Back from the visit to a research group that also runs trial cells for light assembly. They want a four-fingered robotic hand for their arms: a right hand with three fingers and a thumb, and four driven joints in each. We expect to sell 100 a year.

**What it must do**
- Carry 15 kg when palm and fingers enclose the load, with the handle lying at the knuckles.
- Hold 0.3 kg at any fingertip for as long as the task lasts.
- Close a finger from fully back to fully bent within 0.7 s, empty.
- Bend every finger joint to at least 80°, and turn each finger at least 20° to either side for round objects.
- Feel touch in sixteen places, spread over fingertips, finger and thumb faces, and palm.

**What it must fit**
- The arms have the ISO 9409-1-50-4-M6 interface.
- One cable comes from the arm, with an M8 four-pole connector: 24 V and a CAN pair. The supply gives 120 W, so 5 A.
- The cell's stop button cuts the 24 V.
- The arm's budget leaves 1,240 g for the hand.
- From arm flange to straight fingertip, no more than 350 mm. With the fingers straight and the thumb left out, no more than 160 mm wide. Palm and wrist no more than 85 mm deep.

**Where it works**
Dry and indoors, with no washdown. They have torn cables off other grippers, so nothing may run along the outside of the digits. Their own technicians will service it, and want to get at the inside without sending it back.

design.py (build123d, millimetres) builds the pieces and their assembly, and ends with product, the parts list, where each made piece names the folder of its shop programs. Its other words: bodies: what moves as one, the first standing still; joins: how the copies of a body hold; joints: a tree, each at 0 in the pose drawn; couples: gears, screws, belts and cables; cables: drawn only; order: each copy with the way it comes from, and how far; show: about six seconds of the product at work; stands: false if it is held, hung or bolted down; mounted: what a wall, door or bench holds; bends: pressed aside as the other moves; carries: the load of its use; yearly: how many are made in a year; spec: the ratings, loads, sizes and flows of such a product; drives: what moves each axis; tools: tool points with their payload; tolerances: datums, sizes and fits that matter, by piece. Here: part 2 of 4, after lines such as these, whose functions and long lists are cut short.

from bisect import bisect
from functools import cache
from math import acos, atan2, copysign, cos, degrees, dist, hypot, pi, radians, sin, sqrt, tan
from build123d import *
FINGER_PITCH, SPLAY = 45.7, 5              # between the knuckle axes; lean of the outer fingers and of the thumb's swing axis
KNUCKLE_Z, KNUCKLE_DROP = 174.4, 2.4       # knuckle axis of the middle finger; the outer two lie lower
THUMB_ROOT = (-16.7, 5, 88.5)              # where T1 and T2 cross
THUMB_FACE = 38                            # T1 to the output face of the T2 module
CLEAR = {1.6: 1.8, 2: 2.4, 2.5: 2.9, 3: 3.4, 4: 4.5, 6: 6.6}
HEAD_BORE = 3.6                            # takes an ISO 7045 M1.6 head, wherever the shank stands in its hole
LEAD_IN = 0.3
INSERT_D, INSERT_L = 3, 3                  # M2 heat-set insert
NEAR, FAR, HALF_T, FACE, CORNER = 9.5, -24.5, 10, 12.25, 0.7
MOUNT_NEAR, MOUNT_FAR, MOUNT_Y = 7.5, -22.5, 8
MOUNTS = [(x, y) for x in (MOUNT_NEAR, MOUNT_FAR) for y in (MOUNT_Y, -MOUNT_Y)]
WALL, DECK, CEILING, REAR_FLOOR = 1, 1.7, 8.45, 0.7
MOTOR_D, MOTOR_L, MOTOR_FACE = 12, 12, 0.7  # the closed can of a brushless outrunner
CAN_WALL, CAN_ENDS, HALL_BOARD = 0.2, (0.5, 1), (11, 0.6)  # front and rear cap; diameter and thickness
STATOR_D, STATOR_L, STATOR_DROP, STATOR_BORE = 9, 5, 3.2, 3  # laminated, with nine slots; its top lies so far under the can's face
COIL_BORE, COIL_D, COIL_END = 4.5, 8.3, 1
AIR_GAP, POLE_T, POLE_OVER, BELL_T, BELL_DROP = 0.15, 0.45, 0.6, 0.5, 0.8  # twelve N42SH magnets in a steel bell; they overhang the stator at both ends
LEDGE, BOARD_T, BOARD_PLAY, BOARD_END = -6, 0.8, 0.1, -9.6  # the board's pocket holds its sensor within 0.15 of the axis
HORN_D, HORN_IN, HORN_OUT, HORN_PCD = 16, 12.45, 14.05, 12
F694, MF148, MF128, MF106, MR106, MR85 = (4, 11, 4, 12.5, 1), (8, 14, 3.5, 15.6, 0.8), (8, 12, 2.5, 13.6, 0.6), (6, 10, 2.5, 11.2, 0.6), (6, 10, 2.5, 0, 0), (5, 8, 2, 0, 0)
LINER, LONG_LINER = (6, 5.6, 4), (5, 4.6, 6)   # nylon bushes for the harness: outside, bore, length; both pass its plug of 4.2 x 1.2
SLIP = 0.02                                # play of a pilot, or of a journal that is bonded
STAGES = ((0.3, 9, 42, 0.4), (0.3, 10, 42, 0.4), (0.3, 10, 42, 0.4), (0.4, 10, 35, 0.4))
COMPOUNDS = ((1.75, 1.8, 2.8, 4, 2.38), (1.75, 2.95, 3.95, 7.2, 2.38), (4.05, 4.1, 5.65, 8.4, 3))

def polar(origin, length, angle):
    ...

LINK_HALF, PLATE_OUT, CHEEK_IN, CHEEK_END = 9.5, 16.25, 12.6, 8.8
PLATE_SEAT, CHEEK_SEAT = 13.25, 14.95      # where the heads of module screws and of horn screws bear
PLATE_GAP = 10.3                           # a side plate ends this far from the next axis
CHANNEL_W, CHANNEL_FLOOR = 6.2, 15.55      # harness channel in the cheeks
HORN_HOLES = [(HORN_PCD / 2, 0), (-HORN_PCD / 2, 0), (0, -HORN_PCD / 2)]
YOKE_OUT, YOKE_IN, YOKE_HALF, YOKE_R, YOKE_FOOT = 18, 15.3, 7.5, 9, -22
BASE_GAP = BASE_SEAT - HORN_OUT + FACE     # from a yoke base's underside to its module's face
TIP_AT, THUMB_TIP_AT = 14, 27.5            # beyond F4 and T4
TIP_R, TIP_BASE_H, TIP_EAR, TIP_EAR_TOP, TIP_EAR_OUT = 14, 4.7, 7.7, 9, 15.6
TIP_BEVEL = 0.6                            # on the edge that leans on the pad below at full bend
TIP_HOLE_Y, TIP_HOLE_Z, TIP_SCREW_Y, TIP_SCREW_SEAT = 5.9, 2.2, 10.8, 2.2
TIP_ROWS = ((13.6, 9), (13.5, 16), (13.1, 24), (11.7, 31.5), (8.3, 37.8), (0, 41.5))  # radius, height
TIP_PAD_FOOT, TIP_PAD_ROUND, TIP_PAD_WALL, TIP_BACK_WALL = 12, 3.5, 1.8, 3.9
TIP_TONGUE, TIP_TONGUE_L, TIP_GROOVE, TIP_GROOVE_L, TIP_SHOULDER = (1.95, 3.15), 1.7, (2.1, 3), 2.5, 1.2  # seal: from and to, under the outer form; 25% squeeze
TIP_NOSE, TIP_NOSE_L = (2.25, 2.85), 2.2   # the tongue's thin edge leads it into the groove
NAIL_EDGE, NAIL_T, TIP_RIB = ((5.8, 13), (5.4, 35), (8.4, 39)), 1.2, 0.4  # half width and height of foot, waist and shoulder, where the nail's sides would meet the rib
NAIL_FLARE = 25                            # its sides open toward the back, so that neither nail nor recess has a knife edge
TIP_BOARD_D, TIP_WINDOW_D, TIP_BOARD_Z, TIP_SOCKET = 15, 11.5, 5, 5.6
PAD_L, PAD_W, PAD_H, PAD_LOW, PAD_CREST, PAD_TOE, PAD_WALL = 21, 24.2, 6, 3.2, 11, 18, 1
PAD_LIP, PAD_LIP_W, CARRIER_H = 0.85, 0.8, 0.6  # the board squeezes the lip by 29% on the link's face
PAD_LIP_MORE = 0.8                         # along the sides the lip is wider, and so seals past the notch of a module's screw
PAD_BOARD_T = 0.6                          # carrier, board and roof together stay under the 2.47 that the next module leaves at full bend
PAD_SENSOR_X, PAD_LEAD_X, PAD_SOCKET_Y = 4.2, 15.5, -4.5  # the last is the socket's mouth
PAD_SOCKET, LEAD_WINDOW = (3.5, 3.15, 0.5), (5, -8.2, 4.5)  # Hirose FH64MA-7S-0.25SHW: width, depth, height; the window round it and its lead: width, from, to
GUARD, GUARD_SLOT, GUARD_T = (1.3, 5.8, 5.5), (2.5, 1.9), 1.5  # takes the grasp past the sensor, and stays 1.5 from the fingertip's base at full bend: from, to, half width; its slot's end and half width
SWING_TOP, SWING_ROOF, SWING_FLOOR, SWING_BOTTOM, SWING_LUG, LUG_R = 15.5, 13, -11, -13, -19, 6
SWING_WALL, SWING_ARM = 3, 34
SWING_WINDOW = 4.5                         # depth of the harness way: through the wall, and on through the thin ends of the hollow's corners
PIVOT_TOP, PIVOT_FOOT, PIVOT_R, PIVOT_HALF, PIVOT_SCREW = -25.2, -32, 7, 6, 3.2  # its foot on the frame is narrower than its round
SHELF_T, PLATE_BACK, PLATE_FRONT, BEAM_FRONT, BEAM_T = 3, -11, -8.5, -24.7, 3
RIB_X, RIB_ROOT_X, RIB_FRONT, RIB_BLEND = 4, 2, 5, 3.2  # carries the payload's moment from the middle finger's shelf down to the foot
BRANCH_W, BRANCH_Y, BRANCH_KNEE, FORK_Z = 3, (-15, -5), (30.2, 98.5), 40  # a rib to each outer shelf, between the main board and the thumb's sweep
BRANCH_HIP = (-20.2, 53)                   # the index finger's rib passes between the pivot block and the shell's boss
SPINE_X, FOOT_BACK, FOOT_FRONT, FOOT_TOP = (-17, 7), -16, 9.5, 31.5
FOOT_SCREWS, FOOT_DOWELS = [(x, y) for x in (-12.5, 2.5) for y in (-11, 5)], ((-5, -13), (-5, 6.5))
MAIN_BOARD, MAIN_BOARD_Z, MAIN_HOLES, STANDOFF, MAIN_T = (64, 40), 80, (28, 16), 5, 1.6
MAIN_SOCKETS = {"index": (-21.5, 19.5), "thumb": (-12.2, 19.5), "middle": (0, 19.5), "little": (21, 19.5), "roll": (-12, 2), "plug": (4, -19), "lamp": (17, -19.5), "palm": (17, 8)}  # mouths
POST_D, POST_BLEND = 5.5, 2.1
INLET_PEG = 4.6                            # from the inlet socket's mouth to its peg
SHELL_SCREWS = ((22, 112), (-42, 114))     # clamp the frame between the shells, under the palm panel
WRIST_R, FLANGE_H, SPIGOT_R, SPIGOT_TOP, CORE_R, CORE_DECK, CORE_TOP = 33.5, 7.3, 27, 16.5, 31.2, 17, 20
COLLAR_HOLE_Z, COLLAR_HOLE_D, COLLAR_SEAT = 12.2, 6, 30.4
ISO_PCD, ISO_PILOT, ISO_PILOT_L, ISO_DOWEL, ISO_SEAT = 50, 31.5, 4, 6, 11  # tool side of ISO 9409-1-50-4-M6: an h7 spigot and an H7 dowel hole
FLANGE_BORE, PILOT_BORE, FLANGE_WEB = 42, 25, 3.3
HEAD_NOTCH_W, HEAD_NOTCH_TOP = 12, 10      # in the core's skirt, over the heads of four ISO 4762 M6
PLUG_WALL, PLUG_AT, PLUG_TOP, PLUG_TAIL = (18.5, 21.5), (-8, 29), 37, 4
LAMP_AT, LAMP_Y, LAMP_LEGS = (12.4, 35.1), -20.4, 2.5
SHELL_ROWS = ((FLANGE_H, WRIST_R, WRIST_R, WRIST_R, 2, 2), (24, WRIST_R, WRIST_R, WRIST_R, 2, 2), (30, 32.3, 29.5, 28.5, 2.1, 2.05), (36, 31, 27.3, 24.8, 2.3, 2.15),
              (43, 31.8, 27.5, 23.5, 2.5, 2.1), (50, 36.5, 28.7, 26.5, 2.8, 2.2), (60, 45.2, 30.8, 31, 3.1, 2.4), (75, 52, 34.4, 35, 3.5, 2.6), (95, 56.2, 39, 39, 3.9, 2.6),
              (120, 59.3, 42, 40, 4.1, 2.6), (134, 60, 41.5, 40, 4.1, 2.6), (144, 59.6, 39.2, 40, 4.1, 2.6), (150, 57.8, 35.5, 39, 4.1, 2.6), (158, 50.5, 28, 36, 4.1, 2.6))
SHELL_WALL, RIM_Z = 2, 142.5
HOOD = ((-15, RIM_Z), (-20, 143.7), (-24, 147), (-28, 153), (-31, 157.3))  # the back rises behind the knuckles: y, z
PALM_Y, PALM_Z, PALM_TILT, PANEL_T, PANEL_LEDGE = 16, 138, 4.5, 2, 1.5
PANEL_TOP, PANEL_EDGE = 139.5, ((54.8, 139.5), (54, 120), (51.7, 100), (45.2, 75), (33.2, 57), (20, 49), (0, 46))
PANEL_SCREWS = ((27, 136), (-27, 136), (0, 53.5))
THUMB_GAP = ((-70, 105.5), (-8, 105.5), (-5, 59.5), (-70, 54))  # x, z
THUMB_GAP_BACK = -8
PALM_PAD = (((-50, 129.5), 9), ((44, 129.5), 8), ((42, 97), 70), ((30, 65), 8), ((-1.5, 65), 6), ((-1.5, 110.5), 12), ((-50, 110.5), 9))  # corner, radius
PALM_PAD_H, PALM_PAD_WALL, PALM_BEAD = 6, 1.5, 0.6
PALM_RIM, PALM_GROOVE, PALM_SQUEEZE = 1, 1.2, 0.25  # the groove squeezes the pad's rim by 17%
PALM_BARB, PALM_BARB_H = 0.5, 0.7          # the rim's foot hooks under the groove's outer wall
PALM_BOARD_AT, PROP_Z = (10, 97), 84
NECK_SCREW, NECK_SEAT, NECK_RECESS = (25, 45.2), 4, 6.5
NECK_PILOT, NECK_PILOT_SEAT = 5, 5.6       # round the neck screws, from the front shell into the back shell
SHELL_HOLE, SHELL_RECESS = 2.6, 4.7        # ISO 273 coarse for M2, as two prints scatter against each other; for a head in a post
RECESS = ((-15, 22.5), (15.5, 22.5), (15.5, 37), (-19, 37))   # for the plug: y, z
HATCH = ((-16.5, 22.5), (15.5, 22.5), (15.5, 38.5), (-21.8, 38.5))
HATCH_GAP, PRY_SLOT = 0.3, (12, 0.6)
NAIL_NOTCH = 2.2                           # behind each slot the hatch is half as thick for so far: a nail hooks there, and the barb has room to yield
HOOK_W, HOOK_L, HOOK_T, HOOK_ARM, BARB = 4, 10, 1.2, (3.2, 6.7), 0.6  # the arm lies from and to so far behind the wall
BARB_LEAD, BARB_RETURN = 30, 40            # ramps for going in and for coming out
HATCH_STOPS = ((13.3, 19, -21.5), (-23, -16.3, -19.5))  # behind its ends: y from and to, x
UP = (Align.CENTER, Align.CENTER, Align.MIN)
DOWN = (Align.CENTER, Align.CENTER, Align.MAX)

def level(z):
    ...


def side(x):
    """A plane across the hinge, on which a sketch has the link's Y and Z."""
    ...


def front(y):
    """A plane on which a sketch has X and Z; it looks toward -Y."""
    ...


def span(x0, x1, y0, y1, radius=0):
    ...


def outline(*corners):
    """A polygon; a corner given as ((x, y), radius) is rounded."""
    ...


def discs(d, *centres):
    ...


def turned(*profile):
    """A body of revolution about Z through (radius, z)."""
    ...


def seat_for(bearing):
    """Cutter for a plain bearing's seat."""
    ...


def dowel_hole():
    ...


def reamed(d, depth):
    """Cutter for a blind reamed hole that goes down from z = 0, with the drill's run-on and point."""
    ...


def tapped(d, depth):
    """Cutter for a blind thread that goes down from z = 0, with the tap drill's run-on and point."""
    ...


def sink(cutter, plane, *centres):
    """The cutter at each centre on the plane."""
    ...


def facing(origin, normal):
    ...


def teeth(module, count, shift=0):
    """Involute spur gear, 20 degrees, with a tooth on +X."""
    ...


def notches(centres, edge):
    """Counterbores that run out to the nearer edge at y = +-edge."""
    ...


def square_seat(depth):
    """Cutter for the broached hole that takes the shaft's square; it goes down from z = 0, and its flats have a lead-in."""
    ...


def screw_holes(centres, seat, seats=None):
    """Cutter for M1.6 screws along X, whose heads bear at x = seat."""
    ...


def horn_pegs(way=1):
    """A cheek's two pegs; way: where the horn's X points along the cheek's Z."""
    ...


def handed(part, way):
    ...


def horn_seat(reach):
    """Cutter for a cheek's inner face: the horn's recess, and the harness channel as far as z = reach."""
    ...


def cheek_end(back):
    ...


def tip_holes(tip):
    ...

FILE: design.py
@cache
def make_tip_cheek(way):
    top = TIP_AT + TIP_BASE_H
    with BuildPart() as cheek:
        extrude(side(CHEEK_IN) * outline((-CHEEK_END, top), (CHEEK_END - 0.5, top), (CHEEK_END - 0.5, 13.5), ((6.7, 11.5), 3), *cheek_end(-CHEEK_END)), PLATE_OUT - CHEEK_IN)
        add(horn_seat(top - 0.8), mode=Mode.SUBTRACT)
        add(horn_pegs())
        add([screw_holes(HORN_HOLES, CHEEK_SEAT), screw_holes(tip_holes(TIP_AT), PLATE_SEAT + 0.35)], mode=Mode.SUBTRACT)
    return handed(cheek.part, way)


@cache
def make_thumb_tip_plate():
    top, mounts = THUMB_TIP_AT + TIP_BASE_H, [(y, -MOUNT_FAR) for y in (MOUNT_Y, -MOUNT_Y)]
    inner = TIP_HOLE_Y - HEAD_BORE / 2
    with BuildSketch() as corners:  # each tip screw's seat is open to the corner, and slants down into the module screw's notch
        add(outline((inner, top + 1), ((inner, THUMB_TIP_AT + 1), 2), mounts[0], (LINK_HALF + 1, -MOUNT_FAR), (LINK_HALF + 1, top + 1)))
        mirror(about=Plane.YZ)
    with BuildPart() as plate:
        extrude(side(FACE) * outline(((-LINK_HALF, PLATE_GAP), 0.5), ((LINK_HALF, PLATE_GAP), 0.5), (LINK_HALF, THUMB_TIP_AT), (TIP_EAR, top), (-TIP_EAR, top), (-LINK_HALF, THUMB_TIP_AT)), PLATE_OUT - FACE)
        extrude(side(FACE) * span(-HALF_T, HALF_T, THUMB_TIP_AT - 0.3, top), CHEEK_IN - FACE, mode=Mode.SUBTRACT)
        with BuildSketch(side(FACE)):  # harness way
            add(span(-5.7, 5.7, PLATE_GAP + 1, 24, 2.1))
            add(span(-CHANNEL_W / 2, CHANNEL_W / 2, 20, top - 0.8, CHANNEL_W / 2 - 0.1))
        extrude(amount=CHANNEL_FLOOR - FACE, mode=Mode.SUBTRACT)
        add([screw_holes(mounts, PLATE_SEAT, notches(mounts, LINK_HALF)), screw_holes(tip_holes(THUMB_TIP_AT), PLATE_SEAT + 0.35, corners.sketch)], mode=Mode.SUBTRACT)
    return plate.part


# ================================================================ thumb root
SWING_SCREWS = [(-y, x) for x, y in MOUNTS if (x, y) != (MOUNT_NEAR, MOUNT_Y)]


@cache
def make_swing_bracket():
    seat = THUMB_FACE - 2 * FACE
    wall = seat - SWING_WALL
    with BuildPart() as bracket:
        with BuildSketch(front(SWING_TOP)):
            Circle(HALF_T)
            add(span(-HALF_T, HALF_T, 0, seat))
        extrude(amount=SWING_TOP - SWING_BOTTOM)
        extrude(front(SWING_TOP) * span(-HALF_T, HALF_T, wall, seat), SWING_TOP - FAR)
        extrude(front(SWING_TOP) * outline((-HALF_T, seat), (HALF_T, seat), ((HALF_T - 3, SWING_ARM), 2), ((-HALF_T, SWING_ARM), 2)), SWING_TOP - SWING_ROOF)  # roof of the harness duct
        extrude(front(SWING_BOTTOM) * discs(2 * LUG_R), SWING_BOTTOM - SWING_LUG)
        extrude(side(-7) * span(SWING_FLOOR, SWING_ROOF, -5, wall, 2.6), 2 * HALF_T, mode=Mode.SUBTRACT)
        extrude(side(5.5) * span(SWING_FLOOR, SWING_ROOF, -2 * HALF_T, 0), HALF_T, mode=Mode.SUBTRACT)
        extrude(level(seat) * span(-5.9, 5.9, -20, NEAR + 2.6, 2.1), -SWING_WINDOW, mode=Mode.SUBTRACT)  # harness way
        extrude(level(wall) * discs(CLEAR[1.6], *SWING_SCREWS), SWING_WALL, mode=Mode.SUBTRACT)
        add(sink(square_seat(SWING_TOP - SWING_ROOF), front(SWING_TOP).reverse()), mode=Mode.SUBTRACT)
        extrude(front(0) * discs(7), -SWING_LUG, mode=Mode.SUBTRACT)
        add(sink(seat_for(MR85), front(SWING_LUG)), mode=Mode.SUBTRACT)
    return bracket.part


PIVOT_BACK = THUMB_ROOT[1] - PLATE_FRONT
PIVOT_HOLES = [((PIVOT_TOP + PIVOT_FOOT) / 2, z) for z in (PIVOT_SCREW, -PIVOT_SCREW)]


@cache
def make_pivot_block():
    """Carries the lower end of the swing bracket. Its journal slips into the ball bearing and is bonded, so that no pressing force passes through the balls."""
    r = (MR85[0] - SLIP) / 2
    with BuildPart() as block:
        with BuildSketch(front(PIVOT_TOP)):
            Circle(PIVOT_R)
            add(span(0, PIVOT_BACK, -PIVOT_HALF, PIVOT_HALF))
        extrude(amount=PIVOT_TOP - PIVOT_FOOT)
        with Locations(facing((0, 0, 0), (0, 1, 0))):
            add(turned((0, PIVOT_TOP), (LUG_R, PIVOT_TOP), (LUG_R, SWING_LUG - 0.4), (r + 0.4, SWING_LUG - 0.4), (r + 0.4, SWING_LUG), (r, SWING_LUG),
                       (r, SWING_LUG + MR85[2] - LEAD_IN), (r - LEAD_IN, SWING_LUG + MR85[2]), (0, SWING_LUG + MR85[2])))
        add(sink(tapped(2.5, 6.5), side(PIVOT_BACK), *PIVOT_HOLES), mode=Mode.SUBTRACT)
    return block.part


# ================================================================ fingertip
@cache
def make_tip_base():
    with BuildPart() as base:
        with BuildSketch():
            Circle(TIP_R)
            Rectangle(2 * CHEEK_IN, 2 * TIP_R, mode=Mode.INTERSECT)
            Rectangle(2 * CHEEK_IN, 2 * TIP_EAR)
        extrude(amount=TIP_BASE_H)
        add(turned((TIP_R - TIP_BEVEL, 0), (TIP_R + 1, 0), (TIP_R + 1, TIP_BEVEL + 1)), mode=Mode.SUBTRACT)
        with BuildSketch(level(1)):  # room for the socket and the harness
            Circle(7.5)
            add(span(0, TIP_R, -2.2, 2.2))
        extrude(amount=TIP_BASE_H, mode=Mode.SUBTRACT)
        with Locations(Plane.XY.reverse()):
            with Locations((0, TIP_SCREW_Y), (0, -TIP_SCREW_Y)):
                CounterBoreHole(CLEAR[2] / 2, 2.2, TIP_SCREW_SEAT)
        for way in (1, -1):
            for y, z in tip_holes(0):
                add(sink(tapped(1.6, 3.6), facing((way * CHEEK_IN, y, z), (way, 0, 0))), mode=Mode.SUBTRACT)
    return base.part


@cache
def ogive(inset=0):
    """The fingertip's outer form, or one that lies so far inside it."""
    rows = [(TIP_ROWS[0][0] - inset, TIP_ROWS[0][1])]
    for before, (r, z), after in zip(TIP_ROWS, TIP_ROWS[1:], TIP_ROWS[2:]):
        run = dist(before, after)
        rows.append((r - inset * (after[1] - before[1]) / run, z + inset * (after[0] - before[0]) / run))
    rows.append((0, TIP_ROWS[-1][1] - inset))
    with BuildPart() as form:
        with BuildSketch(Plane.XZ):
            with BuildLine():
                Spline(*rows, tangents=((0, 1), (-1, 0)))
                Polyline(rows[-1], (0, rows[0][1]), rows[0])
            make_face()
        revolve(axis=Axis.Z)
    return form.part.rotate(Axis.Z, -90)


def pad_zone(gap=0, size=45):
    return extrude(side(0) * outline(((gap + TIP_RIB, TIP_PAD_FOOT + gap), TIP_PAD_ROUND - gap), (size, TIP_PAD_FOOT + gap), (size, size), (gap + TIP_RIB, size)), size, both=True, mode=Mode.PRIVATE)


def nail_zone(gap=0):
    """A wedge that opens from the rib toward the back; where it leaves the outer form lies the nail's edge."""
    def plan(depth):
        more = depth * tan(radians(NAIL_FLARE)) - gap
        (foot, low), (waist, middle), (shoulder, high) = ((half + more, z) for half, z in NAIL_EDGE)
        return front(-TIP_RIB - depth) * outline(((-foot, low + gap), 2), ((foot, low + gap), 2), ((waist, middle), 10), (shoulder, high), (shoulder, 45), (-shoulder, 45), (-shoulder, high), ((-waist, middle), 10))

    with BuildPart() as zone:
        loft([plan(gap), plan(20)], ruled=True)
    return zone.part


def tip_rim(insets, depth):
    """What lies between two depths under the outer form, as far as depth behind the pad's edge."""
    with BuildPart() as rim:
        add(ogive(insets[0]))
        add(pad_zone(-depth), mode=Mode.INTERSECT)
        add(ogive(insets[1]), mode=Mode.SUBTRACT)
    return rim.part


@cache
def tip_pad_room():
    """The air inside the pad, narrowed by the shoulder that carries the tongue."""
    with BuildPart() as room:
        add(ogive(TIP_PAD_WALL))
        add(pad_zone(TIP_SHOULDER), mode=Mode.INTERSECT)
        add(ogive(TIP_TONGUE[1]))
    return room.part


@cache
def make_tip_pad():
    """Silicone cap; the tongue round its edge is squeezed in the back's groove, and at its foot snaps in behind the groove's wall. It is bedded in RTV silicone, on a primer."""
    with BuildPart() as pad:
        add(ogive())
        add(pad_zone(), mode=Mode.INTERSECT)
        add(tip_rim(TIP_TONGUE, TIP_TONGUE_L))
        add(tip_rim(TIP_NOSE, TIP_NOSE_L))
        add(tip_pad_room(), mode=Mode.SUBTRACT)
    return pad.part


@cache
def make_tip_back():
    """Hard half of the tip's air chamber; a dip in sealer closes the pores of the sintered wall, in the groove too."""
    with BuildPart() as recess:
        add(nail_zone())
        add(ogive(NAIL_T), mode=Mode.SUBTRACT)
    with BuildPart() as chamber:
        add(ogive(TIP_BACK_WALL))
        extrude(level(TIP_PAD_FOOT) * discs(40), -TIP_PAD_FOOT, mode=Mode.SUBTRACT)
    with BuildPart() as back:
        add(ogive())
        for cutter in (pad_zone(), tip_rim(TIP_GROOVE, TIP_GROOVE_L), recess.part, chamber.part):
            add(cutter, mode=Mode.SUBTRACT)
        add(turned((0, TIP_BASE_H), (TIP_R, TIP_BASE_H), (TIP_R, TIP_EAR_TOP - 1), (TIP_R - 0.3, TIP_EAR_TOP), (0, TIP_EAR_TOP)))
        extrude(level(TIP_BASE_H) * span(-TIP_EAR_OUT, TIP_EAR_OUT, -TIP_EAR, TIP_EAR, 0.6), TIP_EAR_TOP - TIP_BASE_H)
        extrude(level(TIP_BASE_H) * discs(TIP_BOARD_D + 0.4), TIP_BOARD_Z + BOARD_T - TIP_BASE_H, mode=Mode.SUBTRACT)  # the board, bonded all round, closes the air chamber
        extrude(level(TIP_BASE_H) * discs(TIP_WINDOW_D), TIP_PAD_FOOT - TIP_BASE_H + 0.5, mode=Mode.SUBTRACT)
        extrude(level(TIP_BASE_H) * discs(INSERT_D, (0, TIP_SCREW_Y), (0, -TIP_SCREW_Y)), INSERT_L + 0.8, mode=Mode.SUBTRACT)
    return back.part


@cache
def make_nail():
    with BuildPart() as nail:
        add(ogive())
        add(nail_zone(0.1), mode=Mode.INTERSECT)
        add(ogive(NAIL_T - 0.08), mode=Mode.SUBTRACT)
    return nail.part


@cache
def make_tip_board():
    with BuildPart() as board:
        extrude(discs(TIP_BOARD_D), BOARD_T)
    return board.part


# ================================================================ link pads and palm pad
def pad_plan(inset, more=0):
    """The pad's plan, inset all round, and by more along its sides."""
    return span(inset, PAD_L - inset, inset + more - PAD_W / 2, PAD_W / 2 - inset - more, 3 - inset)


@cache
def pad_form(inset=0):
    """A link pad's outer form, or the room inside it."""
    high, low = PAD_H - inset, PAD_LOW - inset
    with BuildPart() as form:
        extrude(pad_plan(inset), high)
        slope = outline((PAD_L + 1, PAD_H + 1), (0, PAD_H + 1), (0, high), ((PAD_CREST + 1.5 - inset / 3, high), 6 - inset), ((PAD_TOE - 1 - inset / 3, low), 3.5 + inset), (PAD_L + 1, low))
        extrude(Plane.XZ * slope, PAD_W, both=True, mode=Mode.SUBTRACT)
        walls = [f for f in form.faces() if abs(f.normal_at().Z) < 0.01]
        fillet([e for f in walls for e in f.edges() if e.bounding_box().min.Z > 1], 1.6 - inset)
    return form.part


@cache
def pad_room():
    with BuildPart() as room:
        add(pad_form(PAD_WALL))
        extrude(pad_plan(0), PAD_LIP, mode=Mode.SUBTRACT)
        extrude(pad_plan(PAD_WALL + PAD_LIP_W, PAD_LIP_MORE), PAD_LIP)
    return room.part


@cache
def make_link_pad():
    """Silicone cap; its lip snaps under the edge of the board, which is the chamber's floor."""
    with BuildPart() as pad:
        add(pad_form())
        add(pad_room(), mode=Mode.SUBTRACT)
    return pad.part


CARRIER_INSET = PAD_WALL + PAD_LIP_W + 0.3  # leaves the lip room to bulge


def lead_window():
    """Round the socket under the board, which covers it on all sides."""
    return span(PAD_LEAD_X - LEAD_WINDOW[0] / 2, PAD_LEAD_X + LEAD_WINDOW[0] / 2, *LEAD_WINDOW[1:], 0.9)


@cache
def make_pad_carrier():
    with BuildPart() as carrier:
        with BuildSketch():
            add(pad_plan(CARRIER_INSET, PAD_LIP_MORE))
            add(lead_window(), mode=Mode.SUBTRACT)
        extrude(amount=CARRIER_H)
    return carrier.part


def guard_plan():
    (start, end, half), (slot, gap) = GUARD, GUARD_SLOT
    return outline(((start, -half), 1), ((end, -half), 0.5), ((end, -gap), 0.5), ((slot, -gap), 1), ((slot, gap), 1), ((end, gap), 0.5), ((end, half), 0.5), ((start, half), 1))


@cache
def make_sensor_guard():
    """A fork round the pressure sensor, twice as high as it: the pad's roof lands on it, and the air still enters by its open end."""
    with BuildPart() as guard:
        extrude(guard_plan(), GUARD_T)
    return guard.part


@cache
def make_pad_board():
    with BuildPart() as board:
        extrude(pad_plan(PAD_WALL), PAD_BOARD_T)
    return board.part


# The palm's plane: a sketch on it has X and the height; it looks into the palm.
PALM = Plane((Pos(0, PALM_Y, PALM_Z) * Rot(PALM_TILT, 0, 0) * Pos(0, 0, -PALM_Z)) * Plane.XZ.location)
PALM_BOARD = Pos(*PALM_BOARD_AT) * Rot(180, 0, 0)  # on the panel, under the pad


def palm_pad_plan(inset=0):
    with BuildSketch() as plan:
        add(outline(*PALM_PAD))
        if inset:
            offset(amount=-inset)
    return plan.sketch


@cache
def palm_pad_form(inset=0):
    with BuildPart() as form:
        extrude(level(PALM_RIM) * palm_pad_plan(inset), inset - PALM_PAD_H - PALM_RIM)
        fillet(form.faces().sort_by(Axis.Z)[0].edges(), 5 - inset)
    return form.part


@cache
def make_palm_pad():
    """Its rim is bedded in RTV silicone, on a primer."""
    with BuildPart() as pad:
        add(palm_pad_form())
        extrude(level(PALM_RIM) * palm_pad_plan(-PALM_BARB), -PALM_BARB_H)
        add(palm_pad_form(PALM_PAD_WALL), mode=Mode.SUBTRACT)
    return pad.part


def panel_plan(grow=0):
    right = [(x + grow * min(x / 40, 1), z - grow * max(1 - x / 50, 0)) for x, z in PANEL_EDGE[1:]]
    corner = (PANEL_EDGE[0][0] + grow, PANEL_TOP + grow)
    with BuildSketch() as plan:
        with BuildLine():
            Spline(corner, *right, *((-x, z) for x, z in right[-2::-1]), (-corner[0], corner[1]))
            Line((-corner[0], corner[1]), corner)
        make_face()
        fillet(plan.vertices(), 2)
    return plan.sketch if plan.face().normal_at().Z > 0 else -plan.face()


def thumb_gap(grow=0):
    (x0, top), (x1, _), (x2, bottom), (_, low) = THUMB_GAP
    return outline((x0, top + grow), ((x1 + grow, top + grow), 1.5 + grow), ((x2 + grow, bottom - grow), 1.5 + grow), (x0, low - grow))


@cache
def make_palm_panel():
    x, z = (RIB_X + SPINE_X[1]) / 2, PROP_Z
    with BuildPart() as panel:
        with BuildSketch():
            add(panel_plan())
            add(thumb_gap(1), mode=Mode.SUBTRACT)
        extrude(amount=PANEL_T, dir=(0, 0, 1))
        with BuildSketch():  # bead round the pad
            add(palm_pad_plan(-1.2))
            add(palm_pad_plan(PALM_PAD_WALL + 0.9), mode=Mode.SUBTRACT)
        extrude(amount=-PALM_BEAD)
        with BuildSketch(level(-PALM_BEAD)):  # groove that squeezes the pad's rim
            add(palm_pad_plan(PALM_SQUEEZE / 2))
            add(palm_pad_plan(PALM_PAD_WALL - PALM_SQUEEZE / 2), mode=Mode.SUBTRACT)
        extrude(amount=PALM_BEAD + PALM_GROOVE, mode=Mode.SUBTRACT)
        chamfer(panel.edges().group_by(Axis.Z)[0], LEAD_IN)
        with BuildSketch(level(PALM_GROOVE)):  # undercut for the rim's foot
            add(palm_pad_plan(-PALM_BARB - 0.2))
            add(palm_pad_plan(PALM_PAD_WALL / 2), mode=Mode.SUBTRACT)
        extrude(amount=PALM_RIM - PALM_BARB_H - PALM_GROOVE, mode=Mode.SUBTRACT)
        extrude(Plane(PALM_BOARD) * lead_window(), -PANEL_T, mode=Mode.SUBTRACT)
        extrude(level(PANEL_T) * discs(6, (x, z)), spot(PALM.location, x, z - 3)[1] - RIB_FRONT - PANEL_T - 0.6)  # leans on the frame's rib under a grasp
        with Locations(Plane.XY.reverse()):
            with Locations(*((Plane.XY.reverse().to_local_coords(Vector(*at))) for at in PANEL_SCREWS)):
                CounterSinkHole(CLEAR[2] / 2, 2.25, counter_sink_angle=90)
    return panel.part

# ================================================================ the digits' frames
FINGERS = {"index": -1, "middle": 0, "little": 1}
ALONG = Plane((0, 0, 0), x_dir=(0, 0, 1), z_dir=(-1, 0, 0)).location     # a module in its link, output toward the tip
AGAINST = Plane((0, 0, 0), x_dir=(0, 0, -1), z_dir=(-1, 0, 0)).location  # output toward the root
UPRIGHT = Plane((0, 0, -FACE), x_dir=(0, 1, 0), z_dir=(0, 0, 1)).location  # output along the digit, its face at z = 0
OUTWARD = Plane((0, 0, 0), x_dir=(0, -1, 0), z_dir=(-1, 0, 0)).location  # the thumb's Z points away from the palm


def finger_root(name):
    way = FINGERS[name]
    return Pos(way * FINGER_PITCH, 0, KNUCKLE_Z - abs(way) * KNUCKLE_DROP) * Rot(0, way * SPLAY, 0)


def root_module(name):
    return finger_root(name) * Pos(0, 0, YOKE_FOOT + BASE_GAP) * UPRIGHT


SWING_AXIS = Pos(*THUMB_ROOT) * Rot(0, -SPLAY, 0)
SWING_MODULE = SWING_AXIS * Plane((0, 0, SWING_TOP + HORN_IN), x_dir=(0, 1, 0), z_dir=(0, 0, -1)).location
PIVOT = SWING_AXIS * OUTWARD
PALM_MODULES = [*map(root_module, FINGERS), SWING_MODULE]


def spot(frame, x=0, y=0, z=0):
    return tuple((frame * Pos(x, y, z)).position)


# ================================================================ palm frame and wrist
BOARD_POSTS = [(x, MAIN_BOARD_Z + z) for x in (MAIN_HOLES[0], -MAIN_HOLES[0]) for z in (MAIN_HOLES[1], -MAIN_HOLES[1])]
RISERS = {"index": (-28.8, -22.2), "middle": (13, -17), "thumb": (-12.2, -22.2)}  # where harnesses pass the shelves: x, y
WEB_WAYS = {"index": (-37.7, 119), "middle": (0, 114), "little": (39, 114)}    # where each finger's harness passes the web: x, z
BEHIND_WEB = {"index": ((-29, -23, 106.5), (-37.7, -18, 112)), "middle": ((0, -17.5, 107),), "little": ((27, -23, 106), (36, -19.5, 109))}  # and the corners on its way there
SHELF_HALF, SHELF_UNDER = HALF_T - 0.3, -FACE - SHELF_T
WEB_WINDOWS = (((-21, 67), (0, 67), (0, 92), (-24, 92)), ((10, 63), (25, 98), (10, 98)), ((-4, 103), (3, 103), (3, 117), (-4, 117)), ((10, 103), (17, 103), (17, 117), (10, 117)),
               ((-14.5, 45), (0, 45), (0, 53), (-18, 53)))  # x, z
SHELF_END, SHELF_LUG, SHELF_LUG_HALF, SHELF_LUG_TOP = BEAM_FRONT - THUMB_ROOT[1], FAR - 0.4, 6.5, -FACE - 7.5
HARNESS_SLOT, SLOT_DEPTH = (-19.5, -13.5, -15.5, 6), 4.5  # open to the side, so that a wired finger drops into it
AXIS_WINDOW, SIDE_WINDOW = (-4, 4, -4, 4), (-19.5, -10.5, -2, 6)  # under a module's two harness sockets
SHELF_SCREWS = [(y, -FACE - 4.5) for y in (3.4, -3.4)]


def shelf_holes():
    """Screws of a module that stands on a shelf, and the harness window on its axis."""
    with BuildSketch() as holes:
        add([discs(CLEAR[1.6], *MOUNTS), span(*AXIS_WINDOW, 2.1)])
    return holes.sketch


@cache
def make_palm_frame():
    def seat(module, way, z=SHELF_UNDER):
        return spot(module, 0, -way * SHELF_HALF, z)[::2]

    def shelf(left, right):
        return outline(seat(*left, -FACE), seat(*right, -FACE), seat(*right), seat(*left))

    index, middle, little, _ = PALM_MODULES
    (left, right), (knee, knee_z), (hip, hip_z), under = SPINE_X, BRANCH_KNEE, BRANCH_HIP, seat(middle, 1)[1]
    crotch = (right, FORK_Z + BRANCH_W * (knee_z - FORK_Z) / (knee + BRANCH_W - right))

    def head(module, way):
        """A branch's corners from its knee on: up its outer side, round the shelf, and down its inner side."""
        return [((way * (knee + BRANCH_W), knee_z), 20), (seat(module, way * (BRANCH_W / SHELF_HALF - 1)), RIB_BLEND), seat(module, way), seat(module, way, -FACE), seat(module, -way, -FACE), seat(module, -way), ((way * knee, knee_z), 20)]

    def branches(*fork):
        return outline((left, CORE_TOP), (right, CORE_TOP), ((right, FORK_Z), 6.5), *head(little, 1), *fork, ((left + BRANCH_W, FORK_Z), RIB_BLEND), (BRANCH_HIP, 20),
                       *head(index, -1)[::-1], ((hip - BRANCH_W, hip_z), 20), ((left, FORK_Z), 6.5))

    with BuildSketch() as web:
        add(outline((left, CORE_TOP), (right, CORE_TOP), ((right, FORK_Z), 6.5), ((31.5, 61), 4), ((31.5, 67.5), 3), ((23, 73), 4), ((35.5, 99), 20), ((49, 114), 6), seat(little, 1), seat(little, -1), seat(middle, 1), seat(middle, -1),
                    ((-7, 99.5), 3.2), ((-knee, knee_z), 3.2), seat(index, 1), seat(index, -1), ((-49.5, 110), 4), ((-34, 92), 6.5), ((-32, 61), 5), BRANCH_HIP, (left, FORK_Z)))
        add([outline(*((corner, RIB_BLEND) for corner in window)) for window in WEB_WINDOWS], mode=Mode.SUBTRACT)
    with BuildSketch() as rib:
        add(outline((left, CORE_TOP), (right, CORE_TOP), ((right, under), 2.6), seat(middle, 1), seat(middle, 1, -FACE), seat(middle, -1, -FACE), seat(middle, -1),
                    ((RIB_X, under), RIB_BLEND), ((RIB_X, MAIN_BOARD_Z), 20), ((RIB_ROOT_X, FOOT_TOP), 6.5), (left, FOOT_TOP)))
    with BuildSketch() as behind:  # blended into the board's posts and the shelves
        add([branches(((right - BRANCH_W, FORK_Z), 6.5)), shelf((middle, 1), (little, -1)), discs(POST_D, *BOARD_POSTS)])
        offset(amount=POST_BLEND)
        offset(amount=-POST_BLEND)
    with BuildPart() as frame:
        extrude(front(PLATE_FRONT) * web.sketch, PLATE_FRONT - PLATE_BACK)
        extrude(front(RIB_FRONT) * rib.sketch, RIB_FRONT - PLATE_FRONT)
        extrude(front(BRANCH_Y[1]) * branches((crotch, RIB_BLEND), (right, knee_z), (RIB_X, knee_z), (RIB_X, FOOT_TOP), ((left + BRANCH_W, FOOT_TOP), RIB_BLEND)), BRANCH_Y[1] - PLATE_FRONT)
        extrude(front(PLATE_FRONT) * behind.sketch, PLATE_FRONT - BRANCH_Y[0])
        extrude(front(FOOT_FRONT) * span(*SPINE_X, CORE_TOP, FOOT_TOP), FOOT_FRONT - RIB_FRONT)
        extrude(front(PLATE_BACK) * span(*SPINE_X, CORE_TOP, FOOT_TOP), PLATE_BACK - FOOT_BACK)
        for module in (index, middle, little):
            extrude(front(NEAR) * shelf((module, -1), (module, 1)), NEAR - BEAM_FRONT)
        extrude(front(PLATE_FRONT) * shelf((middle, 1), (little, -1)), PLATE_FRONT - BEAM_FRONT)
        extrude(front(BEAM_FRONT) * outline(*(seat(module, way) for module in (index, middle, little) for way in (-1, 1)),
                                            (seat(little, 1, 5 - FACE), 2), ((10, 137), 20), ((-32, 137), 10), (seat(index, -1, 5 - FACE), 2)), BEAM_T)
        extrude(front(PLATE_BACK) * discs(POST_D, *BOARD_POSTS), STANDOFF)
        for module in (index, middle, little):
            extrude(Plane(module).offset(-FACE) * shelf_holes(), -SLOT_DEPTH, mode=Mode.SUBTRACT)
            extrude(Plane(module).offset(-FACE) * span(*HARNESS_SLOT, 2.9), -SLOT_DEPTH, mode=Mode.SUBTRACT)
        for d, centres in ((LINER[0], [WEB_WAYS["index"], WEB_WAYS["little"]]), (2, BOARD_POSTS), (CLEAR[2], SHELL_SCREWS), (CLEAR[2.5], [spot(PIVOT, 0, *at)[::2] for at in PIVOT_HOLES])):
            extrude(front(PLATE_FRONT) * discs(d, *centres), PLATE_FRONT - PLATE_BACK + STANDOFF, mode=Mode.SUBTRACT)
        extrude(front(BEAM_FRONT) * discs(CLEAR[2.5], *(spot(SWING_MODULE, 0, *at)[::2] for at in SHELF_SCREWS)), BEAM_T, mode=Mode.SUBTRACT)
        for cutter, centres in ((tapped(4, 8.5), FOOT_SCREWS), (dowel_hole(), FOOT_DOWELS)):
            add([hole for at in centres for hole in sink(cutter, facing((*at, CORE_TOP), (0, 0, -1)))], mode=Mode.SUBTRACT)
    return frame.part


@cache
def make_thumb_shelf():
    """Hangs the T1 module from the frame's beam; two harnesses pass beside its lug."""
    with BuildPart() as shelf:
        extrude(level(-FACE) * span(SHELF_LUG, NEAR - 0.3, -SHELF_HALF, SHELF_HALF, 0.6), -SHELF_T)
        extrude(level(-FACE) * span(SHELF_END, SHELF_LUG, -SHELF_LUG_HALF, SHELF_LUG_HALF), SHELF_LUG_TOP + FACE)
        for holes in (shelf_holes(), span(*SIDE_WINDOW, 2.1)):
            extrude(level(-FACE) * holes, -SHELF_T, mode=Mode.SUBTRACT)
        extrude(side(SHELF_END) * discs(2.5, *SHELF_SCREWS), SHELF_LUG - SHELF_END, mode=Mode.SUBTRACT)
    return shelf.part


def radial(r, k):
    """The plane at radius r of the collar's k-th screw."""
    return facing((*polar((0, 0), r, 45 + 90 * k), COLLAR_HOLE_Z), (*polar((0, 0), 1, 45 + 90 * k), 0))


def flange_profile():
    spigot, pilot, hole = SPIGOT_R - 0.03, (ISO_PILOT - SLIP) / 2, PILOT_BORE / 2
    return [(pilot - 0.5, -ISO_PILOT_L), (pilot, 0.5 - ISO_PILOT_L), (pilot, 0), (WRIST_R - 1, 0), (WRIST_R, 1), (WRIST_R, FLANGE_H), (spigot, FLANGE_H), (spigot, SPIGOT_TOP - 0.6), (spigot - 0.6, SPIGOT_TOP),
            (FLANGE_BORE / 2, SPIGOT_TOP), (FLANGE_BORE / 2, FLANGE_WEB), (hole, FLANGE_WEB), (hole, -ISO_PILOT_L)]


@cache
def make_base_flange():
    with BuildPart() as flange:
        add(turned(*flange_profile()))
        with Locations(level(SPIGOT_TOP)):  # ISO 9409-1-50-4-M6
            with PolarLocations(ISO_PCD / 2, 4):
                CounterBoreHole(CLEAR[6] / 2, ISO_SEAT / 2, SPIGOT_TOP - FLANGE_WEB)
        add(sink(reamed(ISO_DOWEL, 5), facing((*polar((0, 0), ISO_PCD / 2, 45), 0), (0, 0, -1))), mode=Mode.SUBTRACT)
        for k in range(4):
            extrude(radial(SPIGOT_R + 1, k) * discs(3), -7, mode=Mode.SUBTRACT)
    return flange.part


def core_profile(top=CORE_TOP):
    return [(0, CORE_DECK), (SPIGOT_R, CORE_DECK), (SPIGOT_R, FLANGE_H + 0.6), (SPIGOT_R + 0.6, FLANGE_H), (CORE_R, FLANGE_H), (CORE_R, top), (0, top)]


@cache
def make_wrist_core():
    with BuildPart() as core:
        add(turned(*core_profile()))
        extrude(level(CORE_TOP) * span(*PLUG_WALL, -16.5, 14), PLUG_TOP - CORE_TOP)
        extrude(side(PLUG_WALL[0]) * discs(8.2, PLUG_AT), PLUG_WALL[1] - PLUG_WALL[0], mode=Mode.SUBTRACT)
        extrude(side(PLUG_WALL[0]) * span(2, 11.5, 24, 34, 1.6), PLUG_WALL[1] - PLUG_WALL[0], mode=Mode.SUBTRACT)
        extrude(level(CORE_DECK) * discs(CLEAR[4], *FOOT_SCREWS), CORE_TOP - CORE_DECK, mode=Mode.SUBTRACT)
        add(sink(dowel_hole(), level(CORE_TOP), *FOOT_DOWELS), mode=Mode.SUBTRACT)
        with BuildSketch(level(FLANGE_H)):
            with PolarLocations(SPIGOT_R, 4):
                Rectangle(HEAD_NOTCH_W, HEAD_NOTCH_W)
        extrude(amount=HEAD_NOTCH_TOP - FLANGE_H, mode=Mode.SUBTRACT)
        for k in range(4):
            extrude(radial(COLLAR_SEAT, k) * discs(CLEAR[3]), -5, mode=Mode.SUBTRACT)
            extrude(radial(COLLAR_SEAT, k) * discs(COLLAR_HOLE_D), 2, mode=Mode.SUBTRACT)
    return core.part


@cache
def make_main_board():
    with BuildPart() as board:
        Box(*MAIN_BOARD, MAIN_T, align=UP)
        with GridLocations(2 * MAIN_HOLES[0], 2 * MAIN_HOLES[1], 2, 2):
            Hole(1.1)
        with Locations((MAIN_SOCKETS["plug"][0], MAIN_SOCKETS["plug"][1] + INLET_PEG)):
            Hole(1.5)
    return board.part


# ================================================================ shells
def shell_row(z):
    """The shell's sizes at height z, on curves that pass through the rows and never overshoot them."""
    rows = SHELL_ROWS
    k = min(max(bisect([r[0] for r in rows], z) - 1, 0), len(rows) - 2)

    def rate(i, column):
        return (rows[i + 1][column] - rows[i][column]) / (rows[i + 1][0] - rows[i][0])

    def slope(i, column):
        p, q = rate(max(i - 1, 0), column), rate(min(i, len(rows) - 2), column)
        return 2 * p * q / (p + q) if p * q > 0 else 0

    h = rows[k + 1][0] - rows[k][0]
    t = (z - rows[k][0]) / h
    return [(1 + 2 * t) * (1 - t) ** 2 * rows[k][c] + t * (1 - t) ** 2 * h * slope(k, c) + t * t * (3 - 2 * t) * rows[k + 1][c] + t * t * (t - 1) * h * slope(k + 1, c) for c in range(1, 6)]


def shell_section(z, wall):
    sizes, below, above = shell_row(z), shell_row(z - 1), shell_row(z + 1)
    half, back, fore = (sizes[i] - wall * hypot(1, (above[i] - below[i]) / 2) for i in range(3))
    points = []
    for k in range(32):
        c, s = polar((0, 0), 1, 90 + 360 * k / 32)
        depth, n = (back, sizes[3]) if s < 0 else (fore, sizes[4])
        r = (abs(c) ** n + abs(s) ** n) ** (-1 / n)
        points.append(Vector(half * r * c, depth * r * s, z))
    return Wire([Edge.make_spline(points, periodic=True, parameters=list(range(33)))])


@cache
def shell_form(wall=0):
    """The white body's outer form, or the room so far inside it."""
    foot, top, count = FLANGE_H - 2 - wall / 2, SHELL_ROWS[-1][0] + wall / 4, 42
    return Solid.make_loft([shell_section(foot + (top - foot) * k / count, wall) for k in range(count + 1)])


def window(corners, grow=0):
    with BuildSketch() as sketch:
        add(outline(*((corner, 2.5) for corner in corners)))
        if grow:
            offset(amount=grow)
    return sketch.sketch


def slab(plane, depth=100):
    return extrude(plane * span(-200, 200, -200, 200), depth, mode=Mode.PRIVATE)


@cache
def shell():
    """Both shells as one, before their bosses."""
    with BuildPart() as room:
        add(shell_form(SHELL_WALL))
        extrude(PALM.offset(PANEL_T + PANEL_LEDGE) * span(-80, 80, 44, 170), -40, mode=Mode.SUBTRACT)
    with BuildPart() as body:
        add(shell_form())
        extrude(PALM * span(-80, 80, 40, 170), -40, mode=Mode.SUBTRACT)
        with BuildSketch(side(0)):
            with BuildLine():
                Spline(*HOOD, tangents=((-1, 0), (-0.6, 0.8)))
                Polyline(HOOD[-1], (-40, 170), (60, 170), (60, RIM_Z), HOOD[0])
            make_face()
        extrude(amount=80, both=True, mode=Mode.SUBTRACT)
        add([slab(level(FLANGE_H), -20), room.part], mode=Mode.SUBTRACT)
        extrude(front(THUMB_GAP_BACK) * thumb_gap(), -50, mode=Mode.SUBTRACT)
        for way, corners in ((1, RECESS), (-1, HATCH)):
            extrude(side(way * 12) * window(corners), way * 40, mode=Mode.SUBTRACT)
        for k in range(4):
            extrude(radial(25, k) * discs(COLLAR_HOLE_D), 12, mode=Mode.SUBTRACT)
    return body.part


NECK_SCREWS = [(x, NECK_SCREW[1]) for x in (NECK_SCREW[0], -NECK_SCREW[0])]
SHELL_SEAT = PLATE_FRONT + 2


def inside_wall(*bosses):
    """Bosses, cut off inside the shell's wall."""
    with BuildPart() as clipped:
        add(bosses)
        add(shell_form(SHELL_WALL / 2), mode=Mode.INTERSECT)
    return clipped.part


def rod(y0, y1, d, *centres):
    return extrude(front(y0) * discs(d, *centres), y0 - y1, mode=Mode.PRIVATE)


def hatch_stop(y0, y1, x):
    """A ledge that keeps the hatch from being pushed in."""
    with BuildPart() as hatch_room:
        extrude(side(x) * window(HATCH), -40)
        add(shell_form(SHELL_WALL), mode=Mode.SUBTRACT)
    with BuildPart() as stop:
        add(inside_wall(extrude(side(x) * span(y0, y1, 27.5, 33.5), -20, mode=Mode.PRIVATE)))
        add(hatch_room.part, mode=Mode.SUBTRACT)
    return stop.part


@cache
def make_back_shell():
    with BuildPart() as back:
        add(shell())
        add(slab(front(0), -100), mode=Mode.SUBTRACT)
        add(inside_wall(rod(0, -30, 8.5, *NECK_SCREWS), rod(PLATE_BACK, -50, 6.5, *SHELL_SCREWS), rod(LAMP_Y - 1, -35, 6.5, LAMP_AT)))
        add(hatch_stop(*HATCH_STOPS[1]))
        add([rod(0, -1.5, NECK_PILOT_SEAT, *NECK_SCREWS), rod(0, -8, INSERT_D, *NECK_SCREWS), rod(PLATE_BACK, PLATE_BACK - 6, INSERT_D, *SHELL_SCREWS), rod(LAMP_Y, -35, 3.3, LAMP_AT)], mode=Mode.SUBTRACT)
        for module in PALM_MODULES[0:3:2]:  # reliefs for the outer F1 modules
            extrude(Plane(module) * span(FAR - 0.3, NEAR, -HALF_T - 0.3, HALF_T + 0.3, 1.5), FACE + 0.3, mode=Mode.SUBTRACT)
    return back.part


@cache
def make_front_shell():
    ledge = PALM.offset(PANEL_T)
    with BuildPart() as posts:  # carry the screws that clamp the frame
        add(rod(30, PLATE_FRONT, 7, *SHELL_SCREWS))
        for (x, z), edge in zip(SHELL_SCREWS, (53, -54)):
            extrude(ledge * span(x, edge, z - 3.5, z + 3.5), PANEL_LEDGE + 1)
        add(slab(ledge, -40), mode=Mode.SUBTRACT)
    with BuildPart() as fore:
        add(shell())
        add(slab(front(0)), mode=Mode.SUBTRACT)
        extrude(PALM.offset(-1) * panel_plan(0.2), PANEL_T + 1, dir=PALM.z_dir, mode=Mode.SUBTRACT)
        opening = outline(((-48, 132.5), 3), (-22, 132.5), ((-18, 135.5), 3), ((18, 135.5), 3), (22, 132.5), ((48, 132.5), 3), ((45, 92), 30), ((30, 61), 8), ((0, 61), 3), ((-4, 109), 3), ((-48, 109), 3))
        extrude(PALM * opening, PANEL_T + PANEL_LEDGE + 1, mode=Mode.SUBTRACT)
        extrude(ledge * discs(6.4, *PANEL_SCREWS), INSERT_L + 1.5)
        add([inside_wall(rod(30, 0, NECK_RECESS + 3, *NECK_SCREWS)), rod(0, -1.3, NECK_PILOT, *NECK_SCREWS), posts.part, hatch_stop(*HATCH_STOPS[0])])
        extrude(ledge * discs(INSERT_D, *PANEL_SCREWS), INSERT_L + 1.5, mode=Mode.SUBTRACT)
        add([rod(40, NECK_SEAT, NECK_RECESS, *NECK_SCREWS), rod(40, SHELL_SEAT, SHELL_RECESS, *SHELL_SCREWS), rod(40, PLATE_FRONT - 1, SHELL_HOLE, *NECK_SCREWS, *SHELL_SCREWS)], mode=Mode.SUBTRACT)
    return fore.part


def hatch_hook(inner, face, way):
    """A spring arm along the hatch's edge. Its barb bears on the shells' inner edge with a ramp, so that a fingertip presses the hatch in and a nail draws it out."""
    crest, back = face + way * (HATCH_GAP + BARB), face - way * HOOK_T
    foot, top = inner - HATCH_GAP / tan(radians(BARB_RETURN)), inner + BARB / tan(radians(BARB_RETURN))
    nose, (near, far) = top + 0.4 + (HATCH_GAP + BARB) / tan(radians(BARB_LEAD)), (inner + x for x in HOOK_ARM)
    with BuildPart() as hook:
        add(inside_wall(extrude(level(face) * span(inner, far, -HOOK_L - 2.5, -HOOK_L), -way * 2 * HOOK_T, mode=Mode.PRIVATE)))
        extrude(side(-12) * window(HATCH, -HATCH_GAP), -40, mode=Mode.INTERSECT)
        extrude(level(face) * span(near, far, -HOOK_L, HOOK_W / 2), -way * HOOK_T)
        extrude(Plane.XZ * outline((foot, face), (top, crest), (top + 0.4, crest), (nose, face), (near, face), (near, back), (top, back)), HOOK_W / 2, both=True)
    return hook.part


def nail_notch(inner, face, way):
    with BuildPart() as notch:
        extrude(level(face) * span(inner - 5, inner + 5, -PRY_SLOT[0] / 2, PRY_SLOT[0] / 2), -way * NAIL_NOTCH)
        add(shell_form(SHELL_WALL / 2), mode=Mode.INTERSECT)
        extrude(level(face) * span(inner - 5, inner + 5, -PRY_SLOT[0] / 2, PRY_SLOT[0] / 2), -way * PRY_SLOT[1])
    return notch.part


@cache
def make_hatch():
    with BuildPart() as hatch:
        extrude(side(-12) * window(HATCH, -HATCH_GAP), -40)
        add(shell_form(), mode=Mode.INTERSECT)
        add(shell_form(SHELL_WALL), mode=Mode.SUBTRACT)
        for z, way in ((HATCH[0][1], -1), (HATCH[2][1], 1)):  # a snap hook at each edge, behind a slot for a nail
            inner, face = SHELL_WALL - shell_row(z)[0], z - way * HATCH_GAP
            add(nail_notch(inner, face, way), mode=Mode.SUBTRACT)
            add(hatch_hook(inner, face, way))
    return hatch.part


# ================================================================ bought parts
@cache
def make_ring(bearing, outer):
    d, outside, width, flange, flange_width = bearing
    balls = (d + outside) / 4
    r0, r1 = (balls + 0.02, outside / 2) if outer else (d / 2, balls - 0.02)
    with BuildPart() as ring:
        Cylinder(r1, width, align=UP)
        Hole(r0)
        chamfer(ring.edges().filter_by(GeomType.CIRCLE).filter_by(lambda edge: abs(edge.radius - (r1 if outer else r0)) < 0.01), 0.15)
        if outer and flange:
            with BuildSketch(level(width)):
                Circle(flange / 2)
                Circle(r0, mode=Mode.SUBTRACT)
            extrude(amount=-flange_width)
    return ring.part


@cache
def make_motor():
    """The can, and on its rear cap the Hall board and the bearing tube with stator and coils."""
    ceiling, floor, coil_top = -CAN_ENDS[0], CAN_ENDS[1] - MOTOR_L, COIL_END - STATOR_DROP
    with BuildPart() as motor:
        Cylinder(MOTOR_D / 2, MOTOR_L, align=DOWN)
        chamfer(motor.edges().filter_by(GeomType.CIRCLE), LEAD_IN)
        extrude(level(floor) * discs(MOTOR_D - 2 * CAN_WALL), ceiling - floor, mode=Mode.SUBTRACT)
        extrude(level(floor) * discs(HALL_BOARD[0]), HALL_BOARD[1])
        extrude(level(floor) * discs(STATOR_BORE), coil_top - floor)
        extrude(level(-STATOR_DROP) * discs(STATOR_D), -STATOR_L)
        with BuildSketch(level(coil_top)):  # the nine coils as one ring
            Circle(COIL_D / 2)
            Circle(COIL_BORE / 2, mode=Mode.SUBTRACT)
        extrude(amount=-STATOR_L - 2 * COIL_END)
        Cylinder(0.53, MOTOR_L - 1.5, align=DOWN, mode=Mode.SUBTRACT)
    return motor.part


@cache
def make_rotor():
    """The motor's bell, magnets and shaft, with the pinion that it comes with."""
    module, count, _, shift = STAGES[0]
    pole_bore, rim = STATOR_D + 2 * AIR_GAP, -STATOR_DROP - STATOR_L - POLE_OVER
    bell_bore = pole_bore + 2 * POLE_T
    with BuildPart() as rotor:
        extrude(level(rim) * discs(bell_bore + 2 * BELL_T), -BELL_DROP - rim)
        extrude(level(rim) * discs(bell_bore), -BELL_DROP - BELL_T - rim, mode=Mode.SUBTRACT)
        with BuildSketch(level(rim)):  # the twelve magnets as one ring
            Circle(bell_bore / 2)
            Circle(pole_bore / 2, mode=Mode.SUBTRACT)
        extrude(amount=STATOR_L + 2 * POLE_OVER)
        extrude(level(1.55 - MOTOR_L) * discs(1), MOTOR_L)
        extrude(level(DECK - MOTOR_FACE) * teeth(module, count, shift), COMPOUNDS[0][2] + 0.05 - DECK)
    return rotor.part


HEADS = {("ISO7045", 1.6): (3.2, 1.3), ("ISO7045", 2): (4, 1.6), ("ISO7380", 2.5): (4.7, 1.4), ("ISO7380", 3): (5.7, 1.65), ("ISO4762", 2): (3.8, 2), ("ISO4762", 4): (7, 4)}


@cache
def make_screw(standard, d, length):
    with BuildPart() as screw:
        shank = [(0, -length), (0.38 * d, -length), (d / 2, 0.12 * d - length)]
        if standard == "ISO10642":
            top = 0
            add(turned(*shank, (d / 2, -0.62 * d), (1.12 * d, 0), (0, 0)))
        else:
            across, top = HEADS[standard, d]
            crown = {"ISO7045": 0.5 * top, "ISO7380": 0.8 * top, "ISO4762": 0.1 * top}[standard]
            add(turned(*shank, (d / 2, 0), (across / 2, 0), ((across / 2, top), crown), (0, top)))
        with BuildSketch(level(top)):
            if standard == "ISO7045":
                Rectangle(d, d / 4)
                Rectangle(d / 4, d)
            else:
                RegularPolygon(0.36 * d, 6)
        extrude(amount=-0.45 * d, mode=Mode.SUBTRACT)
    return screw.part


@cache
def make_pin(d, length):
    with BuildPart() as pin:
        Cylinder(d / 2, length, align=UP)
        chamfer(pin.edges().filter_by(GeomType.CIRCLE), min(d / 12, 0.2))
    return pin.part


@cache
def make_liner(outside, hole, length):
    with BuildPart() as liner:
        Cylinder(outside / 2 - 0.02, length, align=UP)
        Hole(hole / 2)
    return liner.part


@cache
def make_insert():
    with BuildPart() as insert:
        Cylinder(INSERT_D / 2, INSERT_L, align=DOWN)
        Hole(1)
    return insert.part


@cache
def make_plug():
    """M8 panel plug, IEC 61076-2-104, four poles; its shoulder bears at z = 0."""
    with BuildPart() as plug:
        add(turned((0, -PLUG_TAIL), (3.5, -PLUG_TAIL), (3.5, -2), (5, -2), (5, 0), (4, 0), (4, 15.5), (3.5, 16), (2.8, 16), (2.8, 10), (0, 10)))
        with Locations(level(10)):
            with PolarLocations(1.6, 4, 45):
                Cylinder(0.5, 5, align=UP)
        for z in range(8, 15):  # grooves of the coupling thread
            add(turned((4.1, z), (3.5, z + 0.4), (4.1, z + 0.8)), mode=Mode.SUBTRACT)
    return plug.part


@cache
def make_plug_nut():
    with BuildPart() as nut:
        with BuildSketch():
            RegularPolygon(5.5, 6, major_radius=False)
            Circle(4, mode=Mode.SUBTRACT)
        extrude(amount=3)
    return nut.part


@cache
def make_lamp():
    with BuildPart() as lamp:
        add(turned((0, 0), (1.9, 0), (1.9, 1), (1.5, 1), ((1.5, 5.16), 1.4), (0, 5.16)))
        with GridLocations(LAMP_LEGS, 0, 2, 1):
            Box(0.5, 0.5, 4, align=DOWN)
    return lamp.part


# ================================================================ where each copy goes, what holds it, and in which order
places, bodies, LINKS, MODULES = {}, {"palm": []}, {}, {}
joins, joints, couples, drives, tools, bends, cables, order = [], [], [], [], [], [], [], []
X, Y, Z = Vector(1, 0, 0), Vector(0, 1, 0), Vector(0, 0, 1)
FLIP = Rot(180, 0, 0)
STAND = Pos(0, 0, ISO_PILOT_L)  # all heights count from the flange's face, and the hand stands on the spigot under it


def put(piece, place, body):
    places.setdefault(piece, []).append(STAND * place)
    bodies.setdefault(body, []).append(f"{piece}-{len(places[piece])}")
    return bodies[body][-1]


def heading(frame, way):
    return tuple((frame * Pos(way)).position - frame.position)


def step(copies, frame, way, travel=25):
    return {"put": [copies] if isinstance(copies, str) else copies, "from": heading(frame, way), "travel": travel}


def into_yoke(links, frame):
    """Down between the cheeks, then sideways onto the one that is on."""
    return {"put": [links], "path": [heading(frame, -X * 2), heading(frame, Z * 30)]}


def group(name, first, *steps):
    """Builds a group aside, and gives the name that it is put by."""
    order.append({"group": name, "steps": [{"put": [first]}, *steps]})
    return "@" + name


def screws(piece, frame, body, way, *seats):
    """Screws whose heads bear at the seats and look along way."""
    return step([put(piece, frame * facing(seat, way).location, body) for seat in seats], frame, way, 30)


def across(piece, frame, body, way, seat, holes):
    return screws(piece, frame, body, X * way, *((way * seat, y, z) for y, z in holes))


def bearing(name, place, housing, journal, outer="press", inner="press"):
    """housing, journal: the copy that holds each ring, and its body."""
    rings = [put(f"{name} outer ring", place, housing[1]), put(f"{name} inner ring", place, journal[1])]
    joins.extend([[rings[0], housing[0], outer], [rings[1], journal[0], inner]])
    return rings


def liner(piece, place, host, body):
    bush = put(piece, place, body)
    joins.append([bush, host, "glue"])
    return step(bush, place, Z, 10)


def hinge(name, on, moves, frame, axis, **more):
    joints.append({"name": name, "type": "hinge", "on": on, "moves": moves, "at": spot(STAND * frame), "axis": heading(frame, axis), **more})


def axis(name, on, moves, frame, way, limits, angle):
    hinge(name, on, moves, frame, way, range=[limit - angle for limit in limits])


def meshed(angle, at, count, other, other_count):
    """The angle of the gear at other that meshes with one that stands at angle."""
    toward = degrees(atan2(other[1] - at[1], other[0] - at[0]))
    return toward + 180 - 180 / other_count - (angle - toward) * count / other_count
